We need a tall linear delta filament printer for orthopaedic workshops that make leg orthoses and prosthetic sockets. Their technicians know plaster and plastics, not printers, so it must find its own bed and let a finished part come off without tools. Parts need a round space 270 mm across and 650 mm high. Some jobs use soft, rubbery filament. Travel moves should reach 200 mm/s. The workshop buys 1.75 mm filament on spools 310 mm across, 90 mm wide and 3 kg full, plus some 200 mm ones. Staff work it by touch at the machine, or over the network.

It has to stand in a corner 800 mm wide and 750 mm deep, be under 2 m high with the big spool on, and weigh under 35 kg without it so two people can carry it. Power is 230 V through a standard C14 inlet, 775 W at most. The nozzle must reach 260 °C and the bed 90 °C, the bed within ten minutes. There's plaster dust in the air. Frame metal near mains wiring must be earthed, and a repairer should reach the boards without taking the frame apart.

We'll build about twenty a year. Aim for the middle of the market: cost matters, but a spoiled twelve-hour print matters more. We have the usual small-machinery workshop, with lathes, mills, saws, a router, a laser and several kinds of printer. Outside firms do castings, mouldings, extrusions, sheet metal, coatings and circuit boards.

# The design

**What the leg-sized print asks for**

The worst positions are at the edge of the 270 mm circle. High up, the head leans toward one tower and that carriage must climb. Low down, it reaches away from a tower and that rod lies flattest. I size both ends, then the drives, then the heat.

**Design decisions**

1. **Rod length sets the frame height.** The carriage balls stand at radius 272 and the head's at 30, so the rods span 242 mm at the centre. At the far edge they span 242 + 135 = 377 mm. A 515 mm rod then stands acos(377/515) = 43° from level. A 450 mm rod would lie at 33°, where a carriage must run 377/246 = 1.5 mm for each millimetre the head moves sideways, instead of 1.1. At the near edge the 515 rod stands 504 mm high. Bed 112 + print 650 + nozzle 60 + rod 504 puts the ball at 1,326 mm. I place it at 1,440 in a 1,500 mm frame, which leaves room for taller sockets.

2. **Towers are a T of two stock profiles.** A 20 x 60 flange faces outward and a 20 x 40 stem points inward, both 6063-T6, joined by five M5 screws. A 20 x 60 alone is only 20 mm thick in one direction; the T is 60 mm both ways. The recesses beside the stem carry the cables. Nine 20 x 20 beams, 500 long, tie the towers together: two triangles in the base, one at the top.

3. **Belts, not screws, lift the carriages.** At 200 mm/s a carriage moves up to 200 x 377/351 = 215 mm/s. A screw of 8 mm lead would turn at 1,610 rpm, yet an 8 mm screw only 0.9 m long, simply supported at both ends, whirls near 1,200. A GT2 belt on a 20-tooth pulley gives 40 mm a turn. With a 0.9° motor and sixteen microsteps that is 400 x 16/40 = 160 steps/mm.
   - Need: the moving parts weigh under 1 kg (estimate). If one tower bore them all at 3 m/s², that is 1 x (9.8 + 3) = 13 N, plus about 3 N from a strap.
   - Give: the motor holds 0.33 N m at 1.7 A, so 0.33/0.00637 = 52 N at the belt. I rate it at 26 N lasting, up to 300 mm/s.
   - The motors sit in the base, where their weight steadies the machine and their leads stay short.

4. **Guidance and rods without play.** Each carriage runs on a 12 mm profile rail with one long ball block, whose wipers face the plaster dust. The rail continues below the lower stop. The six rods are 8 x 6 mm carbon tubes with turned aluminium ends and bought ball links. A spring of about 8 N across each end of each pair takes up link play. Sideways the rods lean asin(135/515) = 15°; the links allow 28°.

5. **Soft filament puts the feeder on the head.** A feeder on the roof would have to push through more than 1.2 m of tube when the nozzle is at the bed, and soft filament buckles and drags there. A 36 mm round motor, geared 5 to 1, gives 0.2 N m at the wheel. At 4.4 mm from the filament that is 45 N. Silicone straps from the carriages carry the feeder's weight. The head plate is 8 mm milled 6061-T6.

6. **The bed heats from the mains.** Plate, sheet and mats store about 2 kJ/K, so 70 K takes 140 kJ. At 500 W that is 280 s before losses. A 600 W mat would save 47 s, but with both supplies at full load (85% efficient, assumed) the machine would draw 600 + 175/0.85 = 806 W, 31 W over the limit. At 24 V, 500 W needs 21 A of supply and cable; a 230 V silicone mat needs 2.2 A. A relay switches it, and a 120 °C manual-reset cut-out guards it. A screwed shield holds mat and cork in place if their adhesive fails.
   - The plate is 6.35 mm aluminium, 335 across, on three stainless posts. They lead 3 x 16 x 0.000113 x 60/0.092 = 3.5 W into the base; aluminium posts would lead about ten times that.
   - There are no levelling screws. An inductive probe on the head senses the steel print sheet, and calibration corrects the tilt. The sheet is held by magnet and peels off by its tab.

7. **Mains has its own lane.** The inlet, relay, bed socket and both supplies turn their mains terminals to the left of the base. A flame-retardant cover encloses that lane, and no low-voltage lead enters it. The floor plate, base beams, towers and tower motors have earth wires. The electronics need a 150 W supply at 24 V and a 25 W one at 5 V.

8. **The spool goes on the roof.** Beside the frame, 698 + 90 = 788 mm would leave 12 mm for a holder. On top, it rolls on two acetal rollers 176 mm apart. Inner holes 116 mm apart take the 200 mm spools.

9. **The head's loom must never cross the print.** Hung straight from the roof, it would need over 800 mm of slack above the bed. Instead it climbs the right tower, hangs outside the bed to an arm on that carriage, and follows a rod to the head. It ends in a 16-way plug.

**Making twenty a year**

- Corners, carriages, brackets and feeder housings: printed ASA. Sixty base corners a year do not repay a mould. Large flat faces lie on the print bed, and melted-in inserts take machine screws.
- Walls near the mains: flame-retardant ABS, printed or routed.
- Floor, motor plates, shield and bed: laser-cut aluminium, then tapped or counterbored where needed.
- Wall strap: 3 mm stainless steel, cut and folded outside.
- Deck: routed flame-retardant polycarbonate. Roof: laser-cut acrylic.
- Rod ends, posts and rollers: turned.
- Bought: motors, rails, belts, links, hot end, probe, fans, supplies, host computer, 7 inch touchscreen, connectors.

**Assembly, from the floor up**

1. Bond the rods in one jig so that their lengths match.
2. Fit the motors and their earth tags to the base corners; join corners and beams on the floor plate.
3. Wire the mains, close its cover, fit the boards and lay the deck.
4. Build each tower with rail, stop and switch; stand it in its socket; add the top corners and beams.
5. Fit idlers, carriages and belts. Each idler yoke draws up by as much as 10 mm to tension its belt.
6. Hang the head, then add roof, spool cradle, screen, looms and wall strap.
7. Plug in the leads through the 306 mm opening in the deck, close the side panels, and mount the bed last.

For service, two side panels come off from outside, and the bed lifts away from the deck's opening.

**Check against the brief**

The stop button and a way to sense lost steps, both still to be worked out, hold up the release of the model that follows. So do the choice of heating mat and the pricing.

- Print space 270 x 650: met. At the edge of a 300 mm circle the nozzle still rises 761 mm, and 15 mm of carriage travel is left at the bottom.
- 800 x 750 x 2,000: met, at about 720 x 690 x 1,808 with the large spool, the wall strap and the machine's own leads, but without mains and network cords.
- Under 35 kg: met by estimate, 29 kg; to be weighed.
- 200 mm/s: met by the drive figures; to be tested for lost steps.
- Both spool sizes: met in geometry, though a change of size means unbolting the cradle's bands. The large spool clears the 5 mm roof by only 4 mm, so the roof's sag under 3 kg is to be tested.
- 230 V through a C14 inlet: met. 775 W: not yet shown. With the mat on and both supplies at full load, 85% efficient (assumed), the machine draws 500 + 175/0.85 = 706 W; to be measured. On mains 10% high the mat takes 605 W and the machine 811 W. A 450 W mat would keep that to 750 W; the choice is to be settled before release.
- 260 °C, 90 °C and ten minutes: to be tested.
- Soft filament and plaster dust: to be tested. Rails and belts are open, with only wipers and bearing shields. The base fan has no filter yet; one for the floor's air slots is to be worked out.
- Twelve-hour prints: not shown. A sensor on the roof notices when the filament runs out or stops, but lost steps remain open (see below). Full-length prints are to be tested.
- Finds its bed, tool-free removal, touch and network: provided for; probing is to be tested.
- Earthing near the mains: wired to the floor plate, the base beams, the towers and the tower motors; continuity through the anodised joints is to be tested. The motors stand on plastic corners, which give them no earth, so each has a wire from the nearest earth stud outside the mains cover. It ends on the motor's mounting plate, which is left bare. The screw there holds in an insert melted into the corner, so whether the joint stays tight as the motor warms the plastic is to be tested. The top beams are far from the mains and are not bonded.
- Access to boards: met, as the frame stays together. Plugs are reached through the deck's opening and the sides. Two screws of the controller and two of the host lie under the deck, so changing either board means unscrewing and raising the deck. The mains cover, too, comes off only after bed and deck.
- Middle-market cost: not costed; parts and assembly hours must be priced before release. Hundreds of screws make assembly slow.

Trade-offs I accept, all but the missing stop button, the lost steps and the sinking head:

- The machine is tall on a small base. At the top, 29 x 9.81 x 0.18/1.5 = 34 N can tip it. So a steel strap on the rear tower's tapped end holds it to the wall; its slot lets it reach 2 to 18 mm behind the corner. Wall screws and plugs come in the box, and the strap must be fixed to the wall before first use.
- The carriages have no brake or encoder. The head may sink when power goes, and lost steps go unseen. During a print the controller is therefore to send the carriages back to their home switches, and so find and correct lost steps, though layers already shifted stay so. How often, and whether soft filament oozes onto the part on the way, is to be tested. Since one shifted layer can spoil a long print, motors with encoders or drivers that sense a stall have to be worked out first, and brakes too if the head does sink.
- Stop button: missed. The rocker at the inlet cuts everything, but sits near the floor. A latching button beside the screen must cut the 24 V supply, and so motors, hot end and bed relay. The model doesn't have it: its housing, a contact for 6.5 A and a way for its leads are to be worked out, as the right tower's lower clips are full. Whether the hot head then sinks is to be tested.
- The 40 W hot end, not the axes, will limit how fast thick walls print.

design.py (build123d, millimetres) builds the pieces and their assembly, and ends with product, the parts list, where each made piece names the folder of its shop programs. Its other words: bodies: what moves as one, the first standing still; joins: how the copies of a body hold; joints: a tree, each at 0 in the pose drawn; stops: copies that meet at the end of a range; loops: pins that close a linkage; couples: gears, screws, belts and cables; followers: pushed along until they touch; springs: their two ends; cables: drawn only; order: each copy with the way it comes from, and how far; show: about six seconds of the product at work; carries: the load of its use; yearly: how many are made in a year; spec: the ratings, loads, sizes and flows of such a product; drives: what moves each axis; tools: tool points with their payload. Part 1 of 4:

FILE: design.py
"""Tall linear delta filament printer: three belt-driven carriages, six rods and a direct-drive head over a heated round bed."""
import math

from build123d import *


# Frame. R_ is a distance from the middle toward a tower, Z_ a height above the floor.
HEIGHT = 1500
CELL, SLOT, LIP, CORE = 20, 6.2, 1.6, 4.2  # 20 series profile, slot 6
R_RAIL = 310  # inner face of a tower's stem
R_FLANGE = R_RAIL + 2 * CELL
R_OUTER = R_FLANGE + CELL
R_CORNER, R_BEVEL, CORNER_HALF = 381, 368, 38
STEM_SLOTS = (R_RAIL + CELL / 2, R_FLANGE - CELL / 2)
FLANGE_MID = R_FLANGE + CELL / 2
FACE, WALL, PLAY, SLIDE = 226, 5, 0.2, 0.4  # side faces of the corners, their walls, and the play of printed sockets and slides
BEAM = 500
BEAM_OUT = FACE - WALL
BEAM_MID = BEAM_OUT - CELL / 2
BEAM_IN = BEAM_OUT - CELL
Z_BASE, Z_DECK, Z_COLLAR, Z_TOWER, Z_TOP, Z_BEAM = 12, 94, 110, 20, 1466, 1479
Z_LOW, Z_HIGH = Z_BASE + CELL / 2, Z_DECK - CELL / 2
Z_MID = (Z_BASE + Z_DECK) / 2
Z_ROOF = Z_BEAM + CELL / 2
SOCKET_LID = 2  # the top corner closes over the tower's sawn end
Z_END = HEIGHT - SOCKET_LID
TOWER = Z_END - Z_TOWER
TIES = [120 + 320 * k for k in range(5)]  # screws that draw flange and stem together
TIE_SEAT, TIE_SEAT_DEEP = 10.5, 6.1  # spot face down to the floor of the slot
TOWER_TAP = 18  # M5 in the ends of the flange
EDGE_BREAK = 0.4  # chamfer on the cut edges of towers and bed
BASE_END, TOP_END = 148, 186.5  # where the corners end along the beams
BASE_SCREW, TOP_SCREWS = 155.5, (196, 240)
BASE_SIDE_Z, BASE_BACK_Z, TOP_SIDE_Z, TOP_BACK_Z = (45, 65), (33, 53, 73), 1493, 1484
COVER_X, COVER_W, COVER_T, COVER_PITCH = 204, 76, 2, 64
PLATE, DECK, ROOF, PANEL = 3.04, 4, 5, 3
VENTS, VENT_PITCH, VENT = 18, 12, (30, 4)  # slots of the side panels
HATCH = 306  # opening in the deck under the bed, through which the base is wired and serviced
FLOOR_SCREWS, LID_SCREWS = (-120, 0, 120), (-130, 130)
PANEL_SCREWS, SIDE_SCREWS = (-68, 132), (-130, 130)
M3, M4, M5, INSERT, PILOT = 3.4, 4.5, 5.5, 4, 2.3  # clearance holes, insert hole, pilot of a 2.9 tapping screw

# Tower drive
R_BELT, BELT_W, BELT_PITCH, PULLEY_TEETH = 281, 6, 2, 20  # GT2
PITCH_R = PULLEY_TEETH * BELT_PITCH / (2 * math.pi)
BELT_IN, BELT_OUT = PITCH_R - 0.254, PITCH_R + 0.376
R_MOTOR, MOTOR, MOTOR_L, MOTOR_HOLES, MOTOR_PILOT = 264, 42.3, 48, 31, 22  # NEMA 17
R_SEAT = R_MOTOR + PLATE
MOUNT_HOLES = (62, 40)  # motor plate to corner
WELL, R_WELL, WELL_WALL, MOTOR_RECESS = 12, 292, 2.4, (24, 5)  # half width and end of the belt's well, its wall, and the room of the motor's screws
TUNNEL_W, TUNNEL_Z, CABLE_WAY = 18, (80, 92), 24  # a cable tunnel on each side of the well, and half the width of the way up beside the stem
Z_CAP, CAP_SCREWS = 1532, 24
Z_IDLER, Z_YOKE, YOKE_HALF, YOKE_DEEP, TENSION = 1483, 1516, 12, 20, 10
RAIL, RAIL_PITCH, RAIL_HOLES, Z_RAIL = 1340, 25, 54, 776  # miniature profile rail 12
RAIL_W, RAIL_H, BLOCK_H, BLOCK_L, BLOCK_HOLES = 12, 8, 13, 45.4, 20
RAIL_Z = [Z_RAIL + (k - (RAIL_HOLES - 1) / 2) * RAIL_PITCH for k in range(RAIL_HOLES)]
Z_BLOCK, TRAVEL, OVERTRAVEL = 1422, 950, 1.2
R_BLOCK = R_RAIL - BLOCK_H
Z_STOP = RAIL_Z[13]
CARRIAGE_HALF, CARRIAGE_DEEP, CARRIAGE_TOP, CARRIAGE_FOOT = 15, 23, 23, 27
STRAP_EYE = -11
CLAMP_BACK, CLAMP_Y, CLAMP_SCREWS = -6.2, -10, (-19, -1)
R_SWITCH, Z_SWITCH, SWITCH_HOLES = 298, 1454.2, 9.5
SWITCH_SET, SWITCH_NUT, SWITCH_BOLTS = 0.8, 1.8, (-1, 19)  # the switch is set up or down in slots

# Rods
ROD, PAIR, R_BALL, R_HEAD, Z_BALL = 515, 50, 272, 30, 1440
ROD_LEAN = math.degrees(math.asin((R_BALL - R_HEAD) / ROD))
Z_HEAD = Z_BALL - ROD * math.cos(math.radians(ROD_LEAN))
BALL, BALL_W, LINK, TUBE_D = 7, 10, 14, 8
FERRULE_D, FERRULE_NOSE, FERRULE_L, FERRULE_TAPER, FERRULE_SOCKET, BOND = 10, 7.5, 26, 8, 14, 0.1
TUBE_START = LINK + FERRULE_L - FERRULE_SOCKET + 0.5  # short of the socket's floor: the bonding jig sets the length
LUG = (PAIR - BALL_W) / 2
SPACER_D, SPACER_BORE = 5, 3.2  # between the upper balls
HOOK_AT, HOOK_GROOVE, HOOK_W = 3, 6.3, 1.6  # groove in the ferrule for the hook of a rod spring
ROD_SPRING_D, ROD_SPRING_WIRE = 8, 0.8  # 37 inside its hooks when free and 56 as fitted, where it pulls with 8 N

# Head, from the middle of the effector
EFFECTOR_T, EFFECTOR_R, EFFECTOR_BORE, LUG_TAP = 8, 3.5, 4.2, 11
HEAD_TOP = EFFECTOR_T / 2
COUNTERBORE, COUNTERBORE_DEEP = 6.35, 3.2
SINK_SCREWS, FEEDER_SCREWS = [(0, 7), (0, -7)], [(-6.5, 14), (-4, -19)]
DUCT_SCREWS = [(-7, 21), (7, 21)]
NOZZLE = 60
CARTRIDGE, CARTRIDGE_AT = 15, (8, 12.5 - NOZZLE)  # as long as the heater block is wide; x and z
PROBE, PROBE_L, PROBE_LIFT, PROBE_EAR = (-23, 16), 40, 2, 4  # its face stands 2 above the nozzle's tip, and switches 1.5 before the nozzle is down
FAN_AT, FAN_TILT, PART_FAN, PART_FAN_HOLES = (44, -29), 45, 40, 32
SINK_FAN, SINK_FAN_HOLES, SINK_FAN_AT = 25, 20, (26, -24)
DUCT_FOOT = SINK_FAN_AT[1] - SINK_FAN / 2 - 1
MODULE, PINION, GEAR, SHIFT, MESH = 0.5, 10, 50, 0.4, 21
WHEEL = (4.4, 22)  # y and z of the drive wheel
CENTRES = MODULE * (PINION + GEAR) / 2 + 0.05
FEED_PILOT, FEED_PILOT_FIT = 16, 0.03  # the motor's boss
FEED_AXIS = (WHEEL[0] - CENTRES * math.sin(math.radians(MESH)), WHEEL[1] + CENTRES * math.cos(math.radians(MESH)))
EARS = [(FEED_AXIS[0] + s * 21.9, FEED_AXIS[1]) for s in (-1, 1)]  # round NEMA 14
FEEDER_FRONT, FEEDER_SPLIT, FEEDER_BACK, FEEDER_TOP, EAR_SUNK = -11, 3.4, 12, 52, 1
PIVOT, PINCH, THUMB = (-9.5, 9.5), (-5, WHEEL[1]), (-0.6, 46)  # lever pin and pinch bearing in y and z, the spring's stud in x and z
SPRING_D, SPRING_WIRE, SPRING_FITTED, SPRING_FREE = 6, 0.8, 17, 21
LEVER_OPEN, LEVER_TAB, STUD = 8, 12, 40  # degrees, width of the finger tab, length of the spring's stud
LEVER_BACK, PINCH_X, FEEDER_SEAT = -15, -2.4, 7.92  # the seat of bearings MR85
GRIP, GRIP_LEAN = (-20, 93), 20  # y and z of the screw of the loom's clip, which leans away from the rods
SOCKET, SOCKET_SIZE, TIE_Y, TIE_W, TIE_T = (-2, 69), (7.4, 17, 25), 9, 2.5, 1  # y and z of the head socket's mouth, its size, and its cable tie
HANGER, HANGER_NECK, HANGER_EYE, EYE = 48, 4.5, 9, 4.5
HANGER_SCREWS = [(0, HANGER_EYE), (-7.8, -HANGER_EYE / 2)]  # under two of the eyes, which let the driver through

# Bed
BED_D, BED_T, Z_BED, MAGNET, SHEET, HEATER_T, INSULATION = 335, 6.35, 110, 1, 0.6, 1.5, 3
BED_EAR, BED_EAR_D, BED_EAR_ANGLES = 178, 20, (-40, 80, 200)
POSTS = [(BED_EAR * math.cos(math.radians(a)), BED_EAR * math.sin(math.radians(a))) for a in BED_EAR_ANGLES]
POST_D, POST_L, POST_TAP, POST_BREAK = 12, Z_BED - BED_T - Z_BASE, 10, 0.5
BED_SINK, BED_SINK_DEEP = 11, 3  # counterbores that keep the heads of the bed's screws under its face, out of the probe's way
CUTOUT, CUTOUT_HOLES, CUTOUT_TAB, BED_LEADS, BED_EARTH = (-60, -10), 24, 5, (-60, 35), (-60, -24)
BED_SENSOR, BED_SENSOR_D = (40, 30), 14  # the thermistor has an opening of its own, far from the mains
CORD_STUD, BED_SENSOR_STUD = (-102, 24), (75, 39.5)  # studs in the shield, for the clamp of the bed's cord and the clip of the thermistor's lead
SHEET_TAB, SHEET_TAB_ANGLE = (20, 50), 20
SHIELD_D, SHIELD_T, SHIELD_SPACER = HATCH - 6, 1.9, 4  # plate that presses cork and heater against the bed
SHIELD_SCREWS = [(0, 0)] + [(125 * math.cos(k * math.pi / 3), 125 * math.sin(k * math.pi / 3)) for k in range(6)]

# Electrics in the base
SUPPLY, SUPPLY_HOLES, SUPPLY_PITCH = (-20, 66), (117, 77), 9.5
LOGIC, LOGIC_HOLES, LOGIC_PITCH = (-61, -50), 55, 7.6
RELAY, RELAY_HOLES = (-70, -125), 47.6
BASE_FAN, BASE_FAN_D, BASE_FAN_HOLES = (10, -55), 60, 50
EARTH, SIDE_EARTH, FRAME_EARTH, Z_TOWER_EARTH, TAG = (-135, -140), (-80, -172), -110, 90, 0.8  # main stud; on each side a stud, and tags on both beams and a tower
EARTH_TAGS, SIDE_TAGS = (-50, 60, 85, 110), (-90, -20, 30, 125)  # the ways of the tags: to inlet, logic supply, bed and power supply; to lower beam, upper beam, tower and motor
EARTH_PLATE = 16  # square that bridges a profile's slot under a tag
LIGHT_LEADS = (-158, 30 - BEAM_MID)
BED_SOCKET, BED_SOCKET_HOLES, BED_SOCKET_H, BED_POLES = (-90, -3.5), 32, 22, (-6.35, 0, 6.35)
BED_SOCKET_SCREWS = [(BED_SOCKET[0], BED_SOCKET[1] + s * BED_SOCKET_HOLES / 2) for s in (-1, 1)]
MAINS_X, MAINS_Y, MAINS_H, MAINS_WALL, MAINS_BAY = (-146, -100.5), (-181, 104), 51, 2, -116  # cover of the 230 V wiring, and the back of its two bays
MAINS_BAYS = ((-95, LOGIC[1] - (LOGIC_PITCH + MAINS_WALL) / 2), (24, SUPPLY[1] + (SUPPLY_PITCH - MAINS_WALL) / 2))  # each ends between a supply's earth and minus terminals
MAINS_SCREWS = [(MAINS_BAY + 3, y + 3) for y, _ in MAINS_BAYS]
MAINS_WIRE, BUNDLE_X, BUNDLE_CLIPS = 2.5, -138.5, {7: -80, 6: 45}  # the wires run in one bundle under the cover; size and y of its clips
STANDOFF, PCB = 30, 1.6
Z_BOARD = Z_BASE + STANDOFF
HOST, HOST_HOLES, HOST_PORTS = (23, -149), (49, 58), (-19, -1, 17.75)  # Raspberry Pi pattern
HOST_VIDEO = (-28, 6.5, PCB + 1.75)
BUTTON_X, BUTTON_WALL = 140, 4
BOARD, BOARD_SIZE, BOARD_R = (94, -117), (68, 160), 3
BOARD_POSTS = [(x, y) for x in (-30, 30) for y in (-76, 76)] + [(-2, 2)]
INLET_X, BEZEL_T = -113, 8
# Plugs of the controller, from its middle
PLUGS = {"24 V": (8, 72), "heater": (-12, 72), "USB": (12, -79), **{f"motor {name}": (29, 54 - 23 * k) for k, name in enumerate("ABCE")},
         **{name: (-29.5, 51 - 10 * k) for k, name in enumerate(("light", "base fan", "part fan", "sink fan", "relay", "head sensor", "bed sensor", "home A", "home B", "home C", "filament", "probe"))}}

# Roof
SPOOL_D, SPOOL_W, COIL_D, SPOOL_Y, Z_SPOOL = 310, 90, 190, -104, 1653
Z_CRADLE = Z_ROOF + ROOF
ROLLER_D, ROLLER_L, COLLAR_D, COLLAR_L, COLLAR_SLOPE, ROLLER_BORE, Z_ROLLER = 24, 104, 28, 6.5, 3, 10, 1511
BEARING_D, BEARING_W = 16, 5  # 625
ROLLER_SEAT = BEARING_D - 0.08
SMALL_ROLLER_Y = 58  # second place of the axles, for spools of 200
ROLLER_Y = math.sqrt(((SPOOL_D + ROLLER_D) / 2) ** 2 - (Z_SPOOL - Z_ROLLER) ** 2)
CRADLE_HALF, CRADLE_LONG, CRADLE_H, BAND, BAND_R, BAND_GAP = 68, 118, 52, 1.9, 16, 0.5
BAND_BOLTS, BAND_BOLT_Z, ROLLER_BLOCK_SCREWS = (-40, 0, 40), 18, (59, 68)
R_CUP, CUP_D, CUP_WALL, CUP_H, SENSOR_HOLES = 200, 56, 3, 92, 24
SENSOR_H, SENSOR_GRIP = 66, 12
GUIDE_Y, GUIDE_H, GUIDE_DEEP, GUIDE_SCREWS = 64, 78, 16, 24  # eye behind the spool
FITTING_L, FITTING_GRIP, FITTING_INSERT = 13, 11, (7, 6)  # push-in fitting M6 for tube 4, and the size of its insert
GUIDE_WAY = [(14, 119, 1572), (58, 134, 1574), (100, 98, 1580), (140, -10, 1599), (157, -57, 1602), (169, -88, 1589)]  # of the tube from the eye to the sensor
STRAP_W, STRAP_T, STRAP_BACK, STRAP_H, STRAP_SLIDE = 44, 3, 31, 62, 8  # wall strap on the rear tower: its back from its screw, and how far it slides either way
LOOM, LOOM_D = (51, 284), 7  # where the head's loom hangs from the top corner, and its size
CONDUIT_D, CONDUIT_ROOT, CONDUIT_BORE, CONDUIT_PITCH, CONDUIT_RIBS = 15, 13, 12, 8.5, 69
LOOM_RISE, Z_ARCH = (22, 330), 1484  # where the loom comes up through the corner, and the level from which it arches over into its conduit
Z_CONDUIT = Z_ARCH - CONDUIT_RIBS * CONDUIT_PITCH
CONDUIT_EYE, CONDUIT_EYE_H = 22, 8  # on the screen's bracket
LOOM_ARM_T, LOOM_ARM_Y, LOOM_ARM_SCREWS, LOOM_ARM_CLIP = 9, (-37, -32), ((4, -5.5), (11.5, -15)), (70, 2)  # the loom's arm on the right carriage; x and z of its clip
LOOM_TIES, LOOM_SIDE = (200, 280, 365), -60  # from the lower ball up the right tower's front rod, and degrees round it from its outer side
LOW_CLIPS, HIGH_CLIPS = (150, 425, 700), (1040, 1390)  # cable clips in the right tower's recesses
CLIP_W, CLIP_T, CLIP_BEND, CLIP_HOLE, CLIP_LEGS = 10, 1.2, 1, 4.4, 2.6  # nylon P-clip
CORD_D, CORD_CLAMP_D, CORD_CLAMP_W, CORD_CLAMP_T, CORD_LINER, CORD_CLAMP_SCREW, CORD_CLAMP_LEGS = 7.4, 7, 12, 0.8, 1.5, 12, 1.8  # the bed's cord and its rubber-lined P-clip
CORD_AXIS = CORD_CLAMP_T + CORD_LINER + CORD_CLAMP_D / 2

# Screen, on the front right tower
SCREEN, SCREEN_SIZE, SCREEN_DEEP, SCREEN_HOLES = (203, -246, 885), (170, 132), 19, (157, 115)  # 7 inch HDMI panel
SCREEN_LEAD = -25  # notch of the 5 V lead in the case's lower edge
SCREEN_BACK, SCREEN_SUNK, SCREEN_PLUGS, ARM_SCREWS = 3, 1, (43, 13), [(x, z) for x in (40, 68) for z in (-18, 22)]
BRACKET_Z, BRACKET_RIBS, BRACKET_WEBS, BRACKET_SCREWS = (-40, 40), (-32, 2, 34), (10, 30), [(t, z) for t in (0, CELL) for z in (-15, 18)]

X, Y, Z = Vector(1, 0, 0), Vector(0, 1, 0), Vector(0, 0, 1)
CUT, UP = Mode.SUBTRACT, (Align.CENTER, Align.CENTER, Align.MIN)
TOWERS = {"A": Rot(0, 0, 120), "B": Rot(0, 0, 240), "C": Rot(0, 0, 0)}  # +y toward the tower
SIDES = [Rot(0, 0, a) for a in (0, 120, 240)]  # -y toward the beam
WINGS = ((Rot(0, 0, 120), 1), (Rot(0, 0, 240), -1))  # the two sides that meet in a corner, and the end of each


def at(point, way=Z, across=None):
    """A place whose z points along way."""
    return Location(Plane(point, x_dir=across, z_dir=way))


def block(x, y, z, mode=Mode.ADD):
    """A box between limits."""
    with Locations((sum(x) / 2, sum(y) / 2, sum(z) / 2)):
        Box(*(abs(b - a) for a, b in (x, y, z)), mode=mode)


def boss(start, way, d, length, mode=Mode.ADD):
    with Locations(at(start, way)):
        Cylinder(d / 2, length, align=UP, mode=mode)


def bore(start, way, d, length):
    boss(start, way, d, length, CUT)


def funnel(mouth, way, d, throat, length):
    with Locations(at(mouth, way)):
        Cone(d / 2, throat / 2, length, align=UP, mode=CUT)


def counterbore(mouth, way, d, depth):
    """The seat of a screw's head, its rim broken."""
    funnel(mouth, way, d + 2 * EDGE_BREAK, d, EDGE_BREAK)
    bore(mouth, way, d, depth)


def grid(centre, pitch):
    return [(centre[0] + i * pitch[0] / 2, centre[1] + j * pitch[1] / 2) for i in (-1, 1) for j in (-1, 1)]


def pair(centre, pitch):
    return [(centre[0] + s * pitch / 2, centre[1]) for s in (-1, 1)]


def mirrored(points):
    return [*points, *((-x, y) for x, y in points[::-1])]


def turned(points, place):
    return [tuple((place * Pos(x, y)).position)[:2] for x, y in points]


def thrice(points):
    return [p for side in SIDES for p in turned(points, side)]


def wing(along, out):
    """A point of a corner, from its place along a beam and its distance from the middle."""
    return turned([(along, -out)], WINGS[0][0])[0]


def flank(r, out):
    """The point of a corner at radius r on the plane that lies out from the middle."""
    return ((out - r / 2) / math.cos(math.radians(30)), r)


def clip_screw(d):
    """From the cable's axis to the screw of its nylon clip."""
    return d / 2 + 8


def outline(points, plane=Plane.XY, radius=0):
    with BuildSketch(plane) as shape:
        area = sum(a[0] * b[1] - a[1] * b[0] for a, b in zip(points, [*points[1:], points[0]]))
        Polygon(*(points if area > 0 else points[::-1]), align=None)
        if radius:
            fillet(shape.vertices(), radius)
    return shape.sketch


def spun(points):
    """A body turned about z from its radii and heights."""
    with BuildPart() as body:
        revolve(outline(points, Plane.XZ), Axis.Z)
    return body.part


def ring(outer, inner, length, start=0):
    return spun([(inner / 2, start), (outer / 2, start), (outer / 2, start + length), (inner / 2, start + length)])


# ---- Frame

def profile(cells):
    """The section of a slotted profile, its cells along x."""
    groove = mirrored([(SLOT / 2, 11), (SLOT / 2, 10 - LIP), (5.5, 10 - LIP), (5.5, 6.7), (2.7, 3.9)])
    void = mirrored([(2.8, 8.2), (2.8, 6), (6.1, 2.7), (6.1, -2.7), (2.8, -6), (2.8, -8.2)])
    with BuildSketch() as section:
        RectangleRounded(cells * CELL, CELL, 1)
        for k in range(cells):
            x = (k - (cells - 1) / 2) * CELL
            for turn in (0, 180, *([90] if k == 0 else []), *([270] if k == cells - 1 else [])):
                add(outline(turned(groove, Pos(x, 0) * Rot(0, 0, turn))), mode=CUT)
            if k:
                add(outline(turned(void, Pos(x - CELL / 2, 0))), mode=CUT)
            with Locations((x, 0)):
                Circle(CORE / 2, mode=CUT)
    return section.sketch


def make_beam():
    with BuildPart() as beam:
        extrude(profile(1), BEAM)
    return beam.part


def tower_bar(cells):
    """A tower's length of profile, chamfered round both sawn ends, which lead it into its sockets."""
    with BuildPart() as bar:
        Box(cells * CELL, CELL, TOWER, align=UP)
        chamfer(bar.edges().filter_by(Plane.XY), EDGE_BREAK)
        extrude(profile(cells), TOWER, mode=Mode.INTERSECT)
    return bar.part


def make_tower_stem():
    return tower_bar(2)


def make_tower_flange():
    with BuildPart() as flange:
        add(tower_bar(3))
        for z in TIES:
            bore((0, CELL / 2, z - Z_TOWER), -Y, M5, CELL)
            counterbore((0, CELL / 2, z - Z_TOWER), -Y, TIE_SEAT, TIE_SEAT_DEEP)
        bore((0, 0, 0), Z, 5, TOWER_TAP)
        bore((0, 0, TOWER), -Z, 5, TOWER_TAP)
    return flange.part


def corner_outline(end, inner):
    nose = [(CORNER_HALF, R_CORNER), flank(R_BEVEL, FACE), wing(end, FACE), wing(end, BEAM_IN - WALL)]
    return mirrored(nose + [flank(inner, BEAM_IN - WALL)] if inner else nose)


def tower_socket(start, end):
    """The T-shaped socket; the tower bears on its outer wall."""
    block((-1.5 * CELL - PLAY, 1.5 * CELL + PLAY), (R_FLANGE - 2 * PLAY, R_OUTER), (start, end), CUT)
    block((-CELL / 2 - PLAY, CELL / 2 + PLAY), (R_RAIL - 3 * PLAY, R_FLANGE), (start, end), CUT)


def screw_hole(seat, way, d, head):
    """A counterbored hole through a corner's wall."""
    bore(seat, -way, d, WALL + 1)
    bore(seat, way, head, 80)


def make_base_corner():
    """Origin on the printer's axis, level with the corner's underside."""
    top, mid, collar = Z_DECK - Z_BASE, Z_MID - Z_BASE, Z_COLLAR - Z_BASE
    with BuildPart() as corner:
        extrude(outline(corner_outline(BASE_END, R_SEAT)), top)
        loft([outline(mirrored([(CORNER_HALF, R_CORNER), flank(R_BEVEL, FACE), flank(R_FLANGE, FACE), (36, R_FLANGE - 10)]), Plane.XY.offset(top)),
              outline(mirrored([(32, R_OUTER + 3), (33, R_OUTER + 1.7), (34, R_FLANGE), (32, R_FLANGE - 3)]), Plane.XY.offset(collar))], ruled=True)
        tower_socket(Z_TOWER - Z_BASE, collar)
        block((-MOTOR_RECESS[0], MOTOR_RECESS[0]), (R_SEAT, R_SEAT + MOTOR_RECESS[1]), (mid - 20, mid + 20), CUT)
        bore((0, R_SEAT, mid), Y, 2 * WELL, R_WELL - R_SEAT)  # the belt's well, walled off from every wire
        block((-WELL, WELL), (R_SEAT + WELL_WALL, R_WELL), (mid, top), CUT)
        wall, (sill, lintel) = WELL + WELL_WALL, (z - Z_BASE for z in TUNNEL_Z)
        for s in (-1, 1):
            block((s * wall, s * (wall + TUNNEL_W)), (R_SEAT, R_WELL + WELL_WALL), (sill, lintel), CUT)  # cable tunnels
        block((-wall - TUNNEL_W, wall + TUNNEL_W), (R_WELL + WELL_WALL, R_RAIL + CELL), (sill, top), CUT)
        block((-CABLE_WAY, CABLE_WAY), (R_RAIL + CELL, R_FLANGE), (sill, collar), CUT)
        for x, z in grid((0, mid), MOUNT_HOLES):
            bore((x, R_SEAT, z), Y, INSERT, 7)
        for side, s in WINGS:
            with Locations(side):
                for z in (0, top - CELL):
                    block((s * (BASE_END - 1), s * (BEAM / 2 + PLAY)), (-BEAM_OUT, 2 * PLAY - BEAM_IN), (z, z + CELL), CUT)
                    bore((s * BASE_SCREW, -FACE, z + CELL / 2), Y, M5, WALL)
                    for x, _ in pair((COVER_X, 0), COVER_PITCH):
                        bore((s * x, -FACE, z + CELL / 2), Y, M3, WALL)
                for z in (mid - 7, mid + 7):
                    bore((s * (COVER_X - 17), -FACE, z), Y, 8, 2 * WALL + CELL + 1)  # air to the motor
            for z in BASE_SIDE_Z:
                screw_hole((s * (CELL / 2 + WALL), STEM_SLOTS[1], z - Z_BASE), s * X, M5, 9)
            for z in BASE_BACK_Z:
                screw_hole((s * CELL, R_OUTER + WALL, z - Z_BASE), Y, M5, 9)
        bore((0, FLANGE_MID, 0), Z, M5, Z_TOWER - Z_BASE)
    return corner.part


def make_corner_cover():
    with BuildPart() as cover:
        with BuildSketch():
            RectangleRounded(COVER_W, Z_DECK - Z_BASE - 4, 3)
            with GridLocations(COVER_PITCH, Z_HIGH - Z_LOW, 2, 2):
                Circle(M3 / 2, mode=CUT)
        extrude(amount=COVER_T)
        with BuildSketch(Plane.XY.offset(COVER_T)):
            RectangleRounded(56, 54, 5)
        extrude(amount=4, taper=30)
        with BuildSketch(Plane.XY.offset(COVER_T)):
            RectangleRounded(40, 36, 2)
        extrude(amount=4, mode=CUT)
        for s in (-1, 1):
            block((s * 17, s * 19), (-14, 14), (0, COVER_T), CUT)  # air slits
    return cover.part


LOOM_ARCH_R, LOOM_ARCH_WAY = math.dist(LOOM, LOOM_RISE) / 2, (Vector(*LOOM_RISE) - Vector(*LOOM)).normalized()
LOOM_ARCH = at(Vector(*LOOM, Z_ARCH) + LOOM_ARCH_WAY * LOOM_ARCH_R, LOOM_ARCH_WAY.cross(Z), LOOM_ARCH_WAY)


def make_top_corner():
    """Origin on the printer's axis, level with the corner's underside."""
    top, beam, catch = HEIGHT - Z_TOP, Z_BEAM - Z_TOP, Z_ARCH - CONDUIT_PITCH - Z_TOP
    with BuildPart() as corner:
        extrude(outline(corner_outline(TOP_END, None)), top)
        fillet([e for e in corner.edges().filter_by(Axis.Z) if e.center().Y > R_FLANGE], 8)
        tower_socket(0, top - SOCKET_LID)
        bore((0, FLANGE_MID, top), -Z, 11, SOCKET_LID)  # keyhole over the flange's thread, in which an earth tag lies on the metal
        block((-2.5, 2.5), (FLANGE_MID - 13, FLANGE_MID), (top - SOCKET_LID, top), CUT)
        block((-YOKE_HALF - SLIDE, YOKE_HALF + SLIDE), (R_BELT - YOKE_DEEP / 2 - SLIDE, R_BELT + YOKE_DEEP / 2 + SLIDE), (0, top), CUT)
        for side, s in WINGS:
            with Locations(side):
                block((s * (TOP_END - 1), s * (BEAM / 2 + PLAY)), (-BEAM_OUT, 2 * PLAY - BEAM_IN), (beam - CELL / 2, top), CUT)
                for x in TOP_SCREWS:
                    bore((s * x, -FACE, beam), Y, M5, WALL)
            for r in STEM_SLOTS:
                screw_hole((s * (CELL / 2 + WALL), r, TOP_SIDE_Z - Z_TOP), s * X, M4, 7.8)
            bore((s * CAP_SCREWS, R_BELT, top), -Z, PILOT, 12)
            for start, length, d in ((0, top, CONDUIT_D - 1), (0, catch - 1, CONDUIT_D + SLIDE), (catch + 1, top, CONDUIT_D + SLIDE)):
                bore((s * LOOM[0], LOOM[1], start), Z, d, length)  # its ridge catches under the conduit's last rib
            with BuildSketch() as slot:  # cable way that passes the plugs
                with Locations((s * 26.5, sum(STEM_SLOTS) / 2)):
                    SlotOverall(22, 9)
            extrude(slot.sketch, top, mode=CUT)
        with Locations(Pos(0, 0, -Z_TOP) * LOOM_ARCH):
            Torus(LOOM_ARCH_R, LOOM_D / 2 + 0.5, major_angle=180, align=None, mode=CUT)  # bed of the loom's arch
        block((LOOM_RISE[0] - 3, LOOM_RISE[0] + 8), (STEM_SLOTS[0], LOOM_RISE[1]), (TOP_SIDE_Z - Z_TOP - 5, top), CUT)  # opens the web between that bed and the screw's way
        for x in (-CELL, 0, CELL):
            screw_hole((x, R_OUTER + WALL, TOP_BACK_Z - Z_TOP), Y, M5, 9)
        for x in (-52, 0, 52):
            bore((x, wing(TOP_END, BEAM_IN - WALL)[1], beam + 7), Y, 6, 6)
    return corner.part


def sheet_edge(out, reach):
    """A triangle of apothem out, its corners cut off at radius reach."""
    return thrice(mirrored([flank(reach, out)]))


FLOOR_TAPS = {2.5: grid(HOST, HOST_HOLES) + turned(BOARD_POSTS, Pos(*BOARD)), 3: grid(BASE_FAN, (BASE_FAN_HOLES,) * 2) + BED_SOCKET_SCREWS + MAINS_SCREWS,
              4: [(BUNDLE_X + clip_screw(d), y) for d, y in BUNDLE_CLIPS.items()]}


def floor_plate_cut():
    with BuildSketch() as plate:
        add(outline(sheet_edge(BEAM_MID + 6, R_RAIL - 10), radius=8))
        with Locations(*thrice([(x, -BEAM_MID) for x in FLOOR_SCREWS]), *grid(SUPPLY, SUPPLY_HOLES), *pair(LOGIC, LOGIC_HOLES)):
            Circle(3.6 / 2, mode=CUT)
        with Locations(*POSTS):
            Circle(M5 / 2, mode=CUT)
        with Locations(*pair(RELAY, RELAY_HOLES), EARTH, *thrice([SIDE_EARTH])):
            Circle(M4 / 2, mode=CUT)
        with Locations(*thrice([LIGHT_LEADS])):
            Circle(4, mode=CUT)  # leads of the floor lights
        for k in range(-3, 4):
            with Locations((BASE_FAN[0], BASE_FAN[1] + 7.5 * k)):
                SlotOverall(round(2 * math.sqrt(27 ** 2 - (7.5 * k) ** 2)), 4, mode=CUT)
    return plate.sketch


def make_floor_plate():
    with BuildPart() as plate:
        extrude(floor_plate_cut(), PLATE)
        for d, spots in FLOOR_TAPS.items():
            for spot in spots:
                bore((*spot, 0), Z, d, PLATE)
    return plate.part


def make_side_panel():
    with BuildPart() as panel:
        with BuildSketch():
            RectangleRounded(2 * BASE_END - 4, Z_DECK - Z_BASE - 6, 3)
            with GridLocations(2 * SIDE_SCREWS[1], Z_HIGH - Z_LOW, 2, 2):
                Circle(3.6 / 2, mode=CUT)
            with GridLocations(VENT_PITCH, 1, VENTS, 1):
                SlotOverall(*VENT, rotation=90, mode=CUT)
        extrude(amount=PANEL)
    return panel.part


def make_deck():
    with BuildPart() as deck:
        with BuildSketch():
            add(outline(thrice(mirrored([flank(327, BEAM_OUT + 2), (44, 327), (36, R_MOTOR + 1)])), radius=3))
            with Locations(*thrice([(x, -BEAM_MID) for x in LID_SCREWS])):
                Circle(2.1, mode=CUT)
            with Locations(*POSTS):
                Circle(POST_D / 2 + 2, mode=CUT)
            Circle(HATCH / 2, mode=CUT)
        extrude(amount=DECK)
    return deck.part


def make_roof():
    inner = wing(TOP_END - 0.5, BEAM_IN - WALL)
    with BuildPart() as roof:
        with BuildSketch():
            add(outline(thrice(mirrored([wing(TOP_END - 0.5, BEAM_OUT), inner])), radius=1))
            with Locations(*thrice([(x, -BEAM_MID) for x in LID_SCREWS])):
                Circle(2.1, mode=CUT)
            with Locations(*grid((0, SPOOL_Y), [2 * v for v in ROLLER_BLOCK_SCREWS]), *turned(pair((0, R_CUP), SENSOR_HOLES), TOWERS["B"]), *pair((0, GUIDE_Y), GUIDE_SCREWS)):
                Circle(1.9, mode=CUT)
            with Locations(*turned([(0, R_CUP)], TOWERS["B"])):
                Circle(4, mode=CUT)
        extrude(amount=ROOF)
    return roof.part


def make_front_panel():
    """Its flange lies on the inner faces of the beams; x as the printer's, y up, z outward."""
    half = (Z_HIGH - Z_LOW - CELL) / 2 - PLAY
    with BuildPart() as panel:
        block((-80, BASE_END - 1), (-37, 37), (-PANEL, 0))
        block((-80, BASE_END - 1), (-half, half), (0, CELL))
        loft([outline([(-50, -15), (72, -15), (72, 15), (-50, 15)], Plane.XY.offset(3)), outline([(-57, -17), (79, -17), (79, 17), (-57, 17)], Plane.XY.offset(CELL))], mode=CUT)
        block((HOST[0] - 30, HOST[0] + 30), (Z_BOARD - Z_MID - 2, 8.5), (-PANEL, 3), CUT)
        block((96, 131), (-17, 17), (-PANEL, CELL), CUT)
        bore((BUTTON_X, 0, CELL), -Z, 7.3, BUTTON_WALL)
        bore((BUTTON_X, 0, CELL - BUTTON_WALL), -Z, 10.2, CELL)
        for x in PANEL_SCREWS:
            for z in (Z_LOW, Z_HIGH):
                bore((x, z - Z_MID, 0), -Z, M3, PANEL)
    return panel.part


def make_inlet_bezel():
    """Takes an IEC 60320 C14 inlet with switch: cut-out 47.5 x 27.5, screws 40 apart."""
    with BuildPart() as bezel:
        with BuildSketch():
            RectangleRounded(65, 50, 3)
        extrude(amount=BEZEL_T)
        with BuildSketch():
            with Locations((-16, 0)):
                SlotOverall(Z_HIGH - Z_LOW + 10, 10, rotation=90)
        extrude(amount=3)
        block((-24, 24), (-14, 14), (0, BEZEL_T), CUT)
        for s in (-1, 1):
            bore((0, s * 20, 0), Z, INSERT, BEZEL_T)
            bore((-16, s * (Z_HIGH - Z_MID), 0), Z, M3, 3)
    return bezel.part


def make_mains_cover():
    """Shuts the 230 V wires and terminals off from the rest of the base; the supplies' low-voltage terminals lie outside it, in its bays. Stands on z = 0."""
    (back, front), (near, far) = MAINS_X, MAINS_Y
    bays = [p for a, b in MAINS_BAYS for p in ((front, a), (MAINS_BAY, a), (MAINS_BAY, b), (front, b))]
    notches = [(RELAY[1] - 17, RELAY[1] + 17, 21), (BED_SOCKET[1] - 9, BED_SOCKET[1] + 9, 12),  # from, to and height: to the relay, the bed's socket and both supplies
               *((end + MAINS_WALL, end + MAINS_WALL + 3 * pitch, 23) for (_, end), pitch in zip(MAINS_BAYS, (LOGIC_PITCH, SUPPLY_PITCH)))]
    with BuildPart() as cover:
        extrude(outline([(back, near), (front, near), *bays, (front, far), (back, far)]), MAINS_H)
        offset(amount=-MAINS_WALL, openings=cover.faces().sort_by(Axis.Z)[0], kind=Kind.INTERSECTION)
        for spot in MAINS_SCREWS:
            boss((*spot, 0), Z, 9, MAINS_H)
            bore((*spot, 0), Z, M3, MAINS_H)
        for start, end, high in notches:
            block((front - MAINS_WALL, front), (start, end), (0, high), CUT)
        block((INLET_X - 6.5, INLET_X + 6.5), (near, near + MAINS_WALL), (0, MAINS_H - MAINS_WALL), CUT)  # for the neck of the inlet's boot
    return cover.part


def make_earth_plate():
    """Lies on both lips of a slot, and gives washer and tag a whole face to bear on."""
    with BuildPart() as plate:
        with BuildSketch():
            RectangleRounded(EARTH_PLATE, EARTH_PLATE, 2)
            Circle(M4 / 2, mode=CUT)
        extrude(amount=PLATE)
    return plate.part


# ---- Bed

def bed_cut():
    with BuildSketch() as bed:
        Circle(BED_D / 2)
        for angle in BED_EAR_ANGLES:
            with Locations(Rot(0, 0, angle) * Pos(BED_EAR - 10, 0)):
                SlotCenterToCenter(20, BED_EAR_D)
        fillet([v for v in bed.vertices() if abs(math.hypot(v.X, v.Y) - BED_D / 2) < 0.01 and abs(v.Y) > 1], 5)
        with Locations(*POSTS):
            Circle(3.2, mode=CUT)
    return bed.sketch


BED_TAPS = {3: [*pair(CUTOUT, CUTOUT_HOLES), BED_SENSOR, *SHIELD_SCREWS], 4: [BED_EARTH]}


def make_bed_plate():
    with BuildPart() as bed:
        extrude(bed_cut(), BED_T)
        chamfer([edge for face in bed.faces().filter_by(Plane.XY) for edge in face.outer_wire().edges()], EDGE_BREAK)
        for spot in POSTS:
            counterbore((*spot, BED_T), -Z, BED_SINK, BED_SINK_DEEP)
        for d, spots in BED_TAPS.items():
            for spot in spots:
                bore((*spot, 0), Z, d, BED_T)
    return bed.part


def make_bed_post():
    with BuildPart() as post:  # stainless, to keep the bed's heat out of the base; it leans as the plate grows
        Cylinder(POST_D / 2, POST_L, align=UP)
        chamfer(post.edges().filter_by(GeomType.CIRCLE), POST_BREAK)
        for start, way in ((0, Z), (POST_L, -Z)):
            bore((0, 0, start), way, 5, POST_TAP)
            bore((0, 0, start), way, 4.2, POST_TAP + 3)
    return post.part


def make_magnet_sheet():
    with BuildPart() as layer:
        Cylinder(BED_D / 2 - 1, MAGNET, align=UP)
    return layer.part


def make_print_sheet():
    with BuildPart() as layer:
        with BuildSketch():
            Circle(BED_D / 2 - 1)
            with Locations(Rot(0, 0, SHEET_TAB_ANGLE) * Pos(BED_D / 2, 0)):
                RectangleRounded(2 * SHEET_TAB[0], SHEET_TAB[1], 8)  # tab to peel it by
        extrude(amount=SHEET)
    return layer.part


def make_bed_heater():
    with BuildPart() as heater:
        Cylinder(BED_D / 2 - 0.5, HEATER_T, align=UP)
        bore((*CUTOUT, 0), Z, 44, HEATER_T)
        bore((*BED_SENSOR, 0), Z, BED_SENSOR_D, HEATER_T)
        for spot in SHIELD_SCREWS:
            bore((*spot, 0), Z, 12, HEATER_T)
        boss((*BED_LEADS, 0), -Z, 14, 5.5)
    return heater.part


def make_bed_insulation():
    with BuildPart() as mat:  # keeps the heat off the deck
        Cylinder(BED_D / 2 - 7.5, INSULATION, align=UP)
        bore((*CUTOUT, 0), Z, 44, INSULATION)
        bore((*BED_SENSOR, 0), Z, BED_SENSOR_D, INSULATION)
        bore((*BED_LEADS, 0), Z, 16, INSULATION)
        for spot in SHIELD_SCREWS:
            bore((*spot, 0), Z, 8, INSULATION)
    return mat.part


def make_heater_shield():
    """Keeps the heater on the bed if its adhesive lets go, and shuts the deck's opening."""
    with BuildPart() as shield:
        with BuildSketch():
            Circle(SHIELD_D / 2)
            with Locations(CUTOUT):
                Circle(22, mode=CUT)
            with Locations(BED_LEADS):
                Circle(8, mode=CUT)
            for spot, d in ((BED_SENSOR, BED_SENSOR_D), (CORD_STUD, 5), (BED_SENSOR_STUD, 4)):
                with Locations(spot):
                    Circle(d / 2, mode=CUT)
            with Locations(*SHIELD_SCREWS):
                Circle(3.6 / 2, mode=CUT)
        extrude(amount=SHIELD_T)
    return shield.part


# ---- Tower drive

def make_motor_plate():
    with BuildPart() as plate:  # NEMA 17 face
        with BuildSketch():
            RectangleRounded(MOUNT_HOLES[0] + 12, MOUNT_HOLES[1] + 12, 4)
            Circle(MOTOR_PILOT / 2 + 0.15, mode=CUT)
            with Locations(*grid((0, 0), MOUNT_HOLES), *grid((0, 0), (MOTOR_HOLES,) * 2)):
                Circle(3.6 / 2, mode=CUT)
        extrude(amount=PLATE)
    return plate.part


def motor_slice(start, length):
    with BuildSketch(Plane.XY.offset(start)) as section:
        Rectangle(MOTOR, MOTOR)
        chamfer(section.vertices(), 4.5)
    extrude(section.sketch, -length)


def make_tower_motor():
    with BuildPart() as caps:
        motor_slice(0, 8)
        motor_slice(9 - MOTOR_L, 9)
        Cylinder(MOTOR_PILOT / 2, 2, align=UP)
        bore((0, 0, 2), -Z, 5.2, 9)
        for spot in grid((0, 0), (MOTOR_HOLES,) * 2):
            bore((*spot, 0), -Z, 3, 4.5)
        block((-8, 8), (MOTOR / 2, MOTOR / 2 + 5), (1 - MOTOR_L, 8 - MOTOR_L))  # keyed socket
    return caps.part


def make_tower_motor_stator():
    with BuildPart() as stator:
        motor_slice(-8, MOTOR_L - 17)
    return stator.part


def make_tower_motor_shaft():
    with BuildPart() as shaft:
        boss((0, 0, -6.8), Z, 5, 30.8)
        chamfer(shaft.edges().group_by(Axis.Z)[-1], 0.3)
        block((2, 3), (-3, 3), (4, 24), CUT)
    return shaft.part


def pulley_teeth(start):
    with BuildSketch(Plane.XY.offset(start)) as teeth:
        Circle(BELT_IN)
        with PolarLocations(BELT_IN - 0.15, PULLEY_TEETH):
            Circle(0.6, mode=CUT)
    extrude(teeth.sketch, 7)


def make_pulley():
    with BuildPart() as pulley:
        Cylinder(8, 8, align=UP)
        pulley_teeth(8)
        boss((0, 0, 15), Z, 16, 1)
        bore((0, 0, 0), Z, 5, 16)
        for way in (X, Y):
            bore((0, 0, 3.5), way, 3, 8)
    return pulley.part


def make_idler():
    with BuildPart() as idler:
        pulley_teeth(-3.5)
        for s in (-1, 1):
            boss((0, 0, s * 3.5), s * Z, 18, 0.8)
        Cylinder(3.55, 10, mode=CUT)
    return idler.part


def make_idler_hub():
    return ring(7, 5, 10, -5)


def make_belt():
    with BuildPart() as belt:  # an open length whose two ends meet in the carriage; drawn as one loop of its backing, without teeth
        with BuildSketch():
            with Locations((0, (Z_IDLER - Z_MID) / 2)):
                SlotCenterToCenter(Z_IDLER - Z_MID, 2 * BELT_OUT, rotation=90)
                SlotCenterToCenter(Z_IDLER - Z_MID, 2 * BELT_IN, rotation=90, mode=CUT)
        extrude(amount=BELT_W / 2, both=True)
    return belt.part


def make_idler_yoke():
    top = Z_YOKE - Z_IDLER
    with BuildPart() as yoke:
        block((-YOKE_HALF, YOKE_HALF), (-YOKE_DEEP / 2, YOKE_DEEP / 2), (-10, top))
        chamfer(yoke.edges().filter_by(Axis.Z), 1)
        block((-YOKE_HALF, YOKE_HALF), (-5.3, 5.3), (-10, 11), CUT)
        bore((0, -YOKE_DEEP / 2, 0), Y, 5.1, YOKE_DEEP)
        bore((0, 0, 0), Z, M5, top)
        block((-4.9, YOKE_HALF), (-4.2, 4.2), (top - 11.6, top - 5), CUT)
    return yoke.part


def make_tensioner_cap():
    top = Z_CAP - HEIGHT
    with BuildPart() as cap:
        block((-17, 17), (-19, 17), (0, top))
        block((-CAP_SCREWS - 5, CAP_SCREWS + 5), (-7, 7), (0, 3))
        chamfer(cap.edges().filter_by(Axis.Z), 1)
        block((-YOKE_HALF - SLIDE, YOKE_HALF + SLIDE), (-YOKE_DEEP / 2 - SLIDE, YOKE_DEEP / 2 + SLIDE), (0, Z_YOKE + TENSION - HEIGHT), CUT)
        bore((0, 0, 0), Z, M5, top)
        for x, _ in pair((0, 0), 2 * CAP_SCREWS):
            bore((x, 0, 0), Z, M3, 3)
    return cap.part


def rail_section(play):
    w, h = RAIL_W / 2 + play, RAIL_H + play
    return outline(mirrored([(w, -play), (w, 3.6), (w - 1, 4.6), (w - 1, 5.4), (w, 6.4), (w, h)]), Plane.YZ)


def make_rail():
    with BuildPart() as rail:
        extrude(rail_section(0), RAIL / 2, both=True)
        with Locations((0, 0, RAIL_H)):
            with GridLocations(RAIL_PITCH, 1, RAIL_HOLES, 1):
                CounterBoreHole(1.75, 3, 4.5)
    return rail.part


def make_rail_block():
    with BuildPart() as slider:
        block((-16.2, 16.2), (-13.5, 13.5), (3, BLOCK_H))
        block((-BLOCK_L / 2, BLOCK_L / 2), (-13.1, 13.1), (3, BLOCK_H - 0.5))
        extrude(rail_section(0.05), BLOCK_L, both=True, mode=CUT)
        for spot in grid((0, 0), (BLOCK_HOLES,) * 2):
            bore((*spot, BLOCK_H), -Z, 3, 3.5)
    return slider.part


def make_rail_stop():
    with BuildPart() as stop:
        block((-8, Z_BLOCK - BLOCK_L / 2 - TRAVEL - Z_STOP), (-10, 10), (0, 12))
        block((-20, 20), (-RAIL_W / 2 - PLAY, RAIL_W / 2 + PLAY), (0, RAIL_H), CUT)
        bore((0, 0, 0), Z, M3, 12)
    return stop.part

def make_carriage():
    """Origin in the middle of the ball block's face, +y toward the tower."""
    belt, ball = R_BELT - R_BLOCK, (R_BALL - R_BLOCK, Z_BALL - Z_BLOCK)
    with BuildPart() as carriage:
        block((-CARRIAGE_HALF, CARRIAGE_HALF), (-CARRIAGE_DEEP, 0), (-CARRIAGE_FOOT, CARRIAGE_TOP))
        chamfer(carriage.edges().filter_by(Axis.Y), 1)
        block((-3, BELT_IN), (belt - 5.5, belt + 5.5), (-CARRIAGE_FOOT - 7, 0))
        block((BELT_IN, CARRIAGE_HALF), (-CARRIAGE_DEEP, CLAMP_BACK), (-CARRIAGE_FOOT, 6), CUT)  # seat of the belt clamp
        with Locations(at((0, *ball), X)):
            add(spun([(0, 1.5 - LUG), (3.8, 1.5 - LUG), (5, -CARRIAGE_HALF), (5, CARRIAGE_HALF), (3.8, LUG - 1.5), (0, LUG - 1.5)]))
        bore((-LUG, *ball), X, SPACER_D + BOND, 2 * LUG)
        for s in (-1, 1):
            block((s * (PITCH_R - 2), s * (PITCH_R + 1.5)), (belt - 4, belt + 4), (-CARRIAGE_FOOT if s < 0 else 6, CARRIAGE_TOP), CUT)
        for k in range(18):  # grooves for the teeth of both belt ends, GT2
            z = 3 - BELT_PITCH * k
            block((BELT_IN - 0.8, BELT_IN), (belt - 3.5, belt + 3.5), (z - 0.6, z + 0.6), CUT)
        for x, z in grid((0, 0), (BLOCK_HOLES,) * 2):
            bore((x, 0, z), -Y, M3, 3)
            bore((x, -3, z), -Y, 6, CARRIAGE_DEEP - 3)
        for z in CLAMP_SCREWS:
            bore((BELT_IN, CLAMP_Y, z), -X, PILOT, 10)
        for spot in LOOM_ARM_SCREWS:
            bore((*spot, CARRIAGE_TOP), -Z, PILOT, 8)  # for the loom's arm
        block((-4, 4), (-CARRIAGE_DEEP - 7, -CARRIAGE_DEEP), (STRAP_EYE - 6, STRAP_EYE + 6))  # eye of the strap
        bore((-4, -CARRIAGE_DEEP - 2.7, STRAP_EYE), X, EYE, 8)
    return carriage.part


def make_loom_arm():
    """Holds the head's loom out beside the right carriage, beyond the sweep of its rods. Origin as the carriage's."""
    (x, z), (front, back), top = LOOM_ARM_CLIP, LOOM_ARM_Y, CARRIAGE_TOP + LOOM_ARM_T
    screw = x + clip_screw(LOOM_D)
    root = [(37.5, -1), (0.5, -1), (0.5, -10), (8.5, -10), (8.5, -19), (16, -19), (20, -12), (31, -12)]  # clear of the home switch's screws, round the belt, and behind the ball link so that its rod swings free
    plan = [*root, (31, front), (screw + 6, front), (screw + 6, back), (46, back), (37.5, back + 5)]
    with BuildPart() as arm:
        extrude(outline(plan, Plane.XY.offset(CARRIAGE_TOP), 1), LOOM_ARM_T)
        extrude(outline([(x - 16, CARRIAGE_TOP), (x - 5, z - 6), (screw + 5, z - 6), (screw + 5, CARRIAGE_TOP)], Plane.XZ.offset(-front - 4)), 4)
        block((30, 47), (back, -16), (CARRIAGE_TOP, CARRIAGE_TOP + 2), CUT)  # the link slides on under it
        bore((screw, front, z), Y, M4, 4)
        for spot in LOOM_ARM_SCREWS:
            bore((*spot, top), -Z, M3, LOOM_ARM_T)
    return arm.part


def make_belt_clamp():
    belt = R_BELT - R_BLOCK
    with BuildPart() as clamp:
        block((BELT_IN, CARRIAGE_HALF - 2), (-CARRIAGE_DEEP, CLAMP_BACK - PLAY), (-CARRIAGE_FOOT, 6 - PLAY))
        block((BELT_IN, BELT_OUT), (belt - 3.3, belt + 3.3), (-CARRIAGE_FOOT, 6), CUT)
        for z in CLAMP_SCREWS:
            bore((BELT_IN, CLAMP_Y, z), X, M3, 10)
    return clamp.part


def make_switch_bracket():
    """Carries the home switch and is the upper stop. Lies on the side of the stem; x away from the tower, y down, origin between the switch's holes."""
    with BuildPart() as bracket:
        block((-30, 11), (-10, Z_SWITCH - Z_BLOCK - CARRIAGE_TOP - OVERTRAVEL), (-WALL, 0))
        block((-30, -14), (0, SWITCH_BOLTS[1] + 7), (-WALL, 0))
        chamfer(bracket.edges().filter_by(Axis.Z), 1)
        for y in SWITCH_BOLTS:
            bore((R_SWITCH - STEM_SLOTS[0], y, 0), -Z, M5, WALL)
        for x, _ in pair((0, 0), SWITCH_HOLES):
            block((x - 1.15, x + 1.15), (-1.15 - SWITCH_SET, 1.15 + SWITCH_SET), (-WALL, 0), CUT)
            block((x - 2.15, x + 2.15), (-2.5 - SWITCH_SET, 2.5 + SWITCH_SET), (-WALL, SWITCH_NUT - WALL), CUT)  # keeps the nut from turning
    return bracket.part


def make_home_switch():
    with BuildPart() as switch:
        block((-9.9, 9.9), (-2.9, 7.3), (0, 6.4))
        for x in (-8, 0.8, 8):
            block((x - 0.25, x + 0.25), (-9.3, -2.9), (1.6, 4.8))
        for x, _ in pair((0, 0), SWITCH_HOLES):
            bore((x, 0, 0), Z, 2.35, 6.4)
        bore((2.5, 7.3, 3.2), -Y, 2.1, 4)
    return switch.part


def make_home_plunger():
    with BuildPart() as plunger:
        boss((2.5, 8.9, 3.2), -Y, 2, 4.5)
    return plunger.part


# ---- Rods

def make_ball_spacer():
    return ring(SPACER_D, SPACER_BORE, 2 * LUG, -LUG)


def make_rod_tube():
    return ring(TUBE_D, TUBE_D - 2, ROD - 2 * TUBE_START)


def make_rod_ferrule():
    floor = FERRULE_L - FERRULE_SOCKET
    with BuildPart() as ferrule:
        add(spun([(2, 0), (FERRULE_NOSE / 2, 0), (FERRULE_D / 2, FERRULE_TAPER), (FERRULE_D / 2, FERRULE_L), ((TUBE_D + BOND) / 2, FERRULE_L), ((TUBE_D + BOND) / 2, floor), (2, floor)]))
        add(ring(FERRULE_D, HOOK_GROOVE, HOOK_W, HOOK_AT - HOOK_W / 2), mode=CUT)
    return ferrule.part


def make_rod_spring():
    """Draws the two rods of a pair together, so that each ball seats on one rim of its socket. Along z; the rods run along y."""
    coil, loop = PAIR - 12, (ROD_SPRING_D - ROD_SPRING_WIRE) / 2
    with BuildPart() as spring:
        add(ring(ROD_SPRING_D, ROD_SPRING_D - 2 * ROD_SPRING_WIRE, coil, (PAIR - coil) / 2))
        for z, inward in ((0, Z), (PAIR, -Z)):
            with Locations(at((0, 0, z), Y, X)):
                Torus(loop, ROD_SPRING_WIRE / 2)
            boss((loop, 0, z), inward, 0.7, (PAIR - coil) / 2 + 1)
    return spring.part


def make_loom_tie():
    """Closed round a rod, which runs along z, and the loom beside it at +x."""
    with BuildPart() as tie:
        with BuildSketch():
            with Locations((LOOM_D / 2, 0)):
                SlotCenterToCenter(LOOM_D, TUBE_D + 2 * TIE_T)
                SlotCenterToCenter(LOOM_D, TUBE_D, mode=CUT)
        extrude(amount=TIE_W / 2, both=True)
        block((1, 6), (TUBE_D / 2, TUBE_D / 2 + 3.6), (-2.35, 2.35))
    return tie.part


def make_ball_link():
    with BuildPart() as link:
        boss((-1.5, 0, 0), X, 12, 3)
        add(spun([(0, 5), (1.5, 5), (3.5, 10), (3.5, LINK), (2, LINK), (2, LINK + 9), (0, LINK + 9)]))
        Sphere(BALL / 2 + 0.03, mode=CUT)
    return link.part


def make_link_ball():
    with BuildPart() as ball:
        Sphere(BALL / 2)
        Cylinder(2.1, BALL_W)
        Cylinder(1.52, BALL_W, mode=CUT)
    return ball.part


# ---- Head

def effector_outline():
    with BuildSketch() as plate:
        add(outline(thrice(mirrored([(LUG - 3.5, R_HEAD - 10), (LUG, R_HEAD - 4.5), (LUG, R_HEAD + 4.5)]))))
        fillet([v for v in plate.vertices() if math.hypot(v.X, v.Y) < R_HEAD], EFFECTOR_R)
    return plate.sketch


EFFECTOR_SUNK = [*SINK_SCREWS, *DUCT_SCREWS, *turned(DUCT_SCREWS, TOWERS["A"])]


def make_effector():
    with BuildPart() as effector:
        extrude(effector_outline(), HEAD_TOP, both=True)
        bore((0, 0, HEAD_TOP), -Z, EFFECTOR_BORE, EFFECTOR_T)
        for spot in EFFECTOR_SUNK + FEEDER_SCREWS:
            bore((*spot, HEAD_TOP), -Z, M3, EFFECTOR_T)
        for spot in EFFECTOR_SUNK:
            bore((*spot, HEAD_TOP), -Z, COUNTERBORE, COUNTERBORE_DEEP)
        with Locations(*SIDES):
            for s in (-1, 1):
                bore((s * LUG, R_HEAD, 0), -s * X, 3, LUG_TAP)
                bore((s * LUG, R_HEAD, 0), -s * X, 2.5, LUG_TAP + 2.5)
    return effector.part


def make_heat_sink():
    with BuildPart() as sink:
        boss((0, 0, -HEAD_TOP), -Z, 22, 7)
        boss((0, 0, -HEAD_TOP), -Z, 9, 31)
        for k in range(8):
            boss((0, 0, -HEAD_TOP - 9 - 3 * k), -Z, 22, 1)
        boss((0, 0, -HEAD_TOP), -Z, 3, 37)  # heat break
        bore((0, 0, -HEAD_TOP), -Z, 2, 37)
        funnel((0, 0, -HEAD_TOP), -Z, 3, 2, 1.5)
        for spot in SINK_SCREWS:
            bore((*spot, -HEAD_TOP), -Z, 3, 7)
    return sink.part


def make_filament_liner():
    return spun([(1, -HEAD_TOP), (2, -HEAD_TOP), (2, HEAD_TOP), (1.6, HEAD_TOP), (1, HEAD_TOP - 2)])


def make_heater_block():
    x, z = CARTRIDGE_AT
    with BuildPart() as heater:
        block((-5, 14), (-CARTRIDGE / 2, CARTRIDGE / 2), (6 - NOZZLE, -HEAD_TOP - 37))
        bore((0, 0, -NOZZLE), Z, 2, 20)
        bore((0, 0, 6 - NOZZLE), Z, 6, 7.5)  # M6
        bore((x, -CARTRIDGE / 2, z), Y, 6, CARTRIDGE)
        bore((x, 0, z), X, 3, 6)
    return heater.part


def make_heater_cartridge():
    with BuildPart() as cartridge:
        boss((CARTRIDGE_AT[0], -CARTRIDGE / 2, CARTRIDGE_AT[1]), Y, 6, CARTRIDGE)
    return cartridge.part


def make_nozzle():
    with BuildPart() as nozzle:
        add(spun([(0.4, 0), (0.9, 0), (2.6, 3), (3, 3), (3, 13.5), (1, 13.5), (1, 2.5), (0.4, 1.5)]))
        with BuildSketch(Plane.XY.offset(3)):
            RegularPolygon(3.5, 6, major_radius=False)
            Circle(1, mode=CUT)
        extrude(amount=3)
    return nozzle.part


def make_heater_sock():
    (x, z), half = CARTRIDGE_AT, CARTRIDGE / 2
    with BuildPart() as sock:
        block((-6.5, 15.5), (-half - 1.5, half + 1.5), (3 - NOZZLE, -HEAD_TOP - 37))
        fillet(sock.edges().filter_by(Axis.Z), 1.5)
        block((-5, 14), (-half, half), (6 - NOZZLE, 0), CUT)
        bore((0, 0, -NOZZLE), Z, 8.4, 7)
        bore((x, 0, z), Y, 6.4, 10)
        bore((x, 0, z), X, 3.4, 10)
    return sock.part


def fan(size, thick, holes, hole):
    """An axial fan on z = 0."""
    with BuildPart() as body:
        with BuildSketch():
            RectangleRounded(size, size, size / 12)
            Circle(size / 2 - 1, mode=CUT)
            with GridLocations(holes, holes, 2, 2):
                Circle(hole / 2, mode=CUT)
        extrude(amount=thick)
        Cylinder(size / 4, thick - 0.5, align=UP)
        with PolarLocations(0, 2):
            with Locations(Rot(0, 0, 45)):
                Box(size - 1, 1.6, 1, align=UP)
                Box(1.6, size - 1, 1, align=UP)
        with PolarLocations(size * 0.33, 7):
            with Locations(Pos(0, 0, thick / 2 + 0.5) * Rot(35, 0, 0)):
                Box(size * 0.22, thick * 0.8, 0.8)
    return body.part


def on_fan(along, out):
    """A point beside the slanted fan, from its middle: down along it, and out along its axis."""
    a = math.radians(FAN_TILT)
    return (FAN_AT[0] + along * math.cos(a) + out * math.sin(a), FAN_AT[1] - along * math.sin(a) + out * math.cos(a))


FAN_WAY = Vector(0, math.sin(math.radians(FAN_TILT)), math.cos(math.radians(FAN_TILT)))


def make_fan_bracket():
    with BuildPart() as bracket:
        side = [(17, -HEAD_TOP), (25, -HEAD_TOP), on_fan(-20.3, -5), on_fan(-12.5, -5), on_fan(-12.5, -13), (17, -21)]
        extrude(outline(side, Plane.YZ), PART_FAN / 2, both=True)
        for s in (-1, 1):
            block((s * 13, s * PART_FAN), (0, 40), (-HEAD_TOP - 5, 0), CUT)  # room for the ball links
            bore((s * PART_FAN_HOLES / 2, *on_fan(-PART_FAN_HOLES / 2, -5)), -FAN_WAY, PILOT, 7)
        for spot in DUCT_SCREWS:
            bore((*spot, -HEAD_TOP), -Z, INSERT, 7)
    return bracket.part
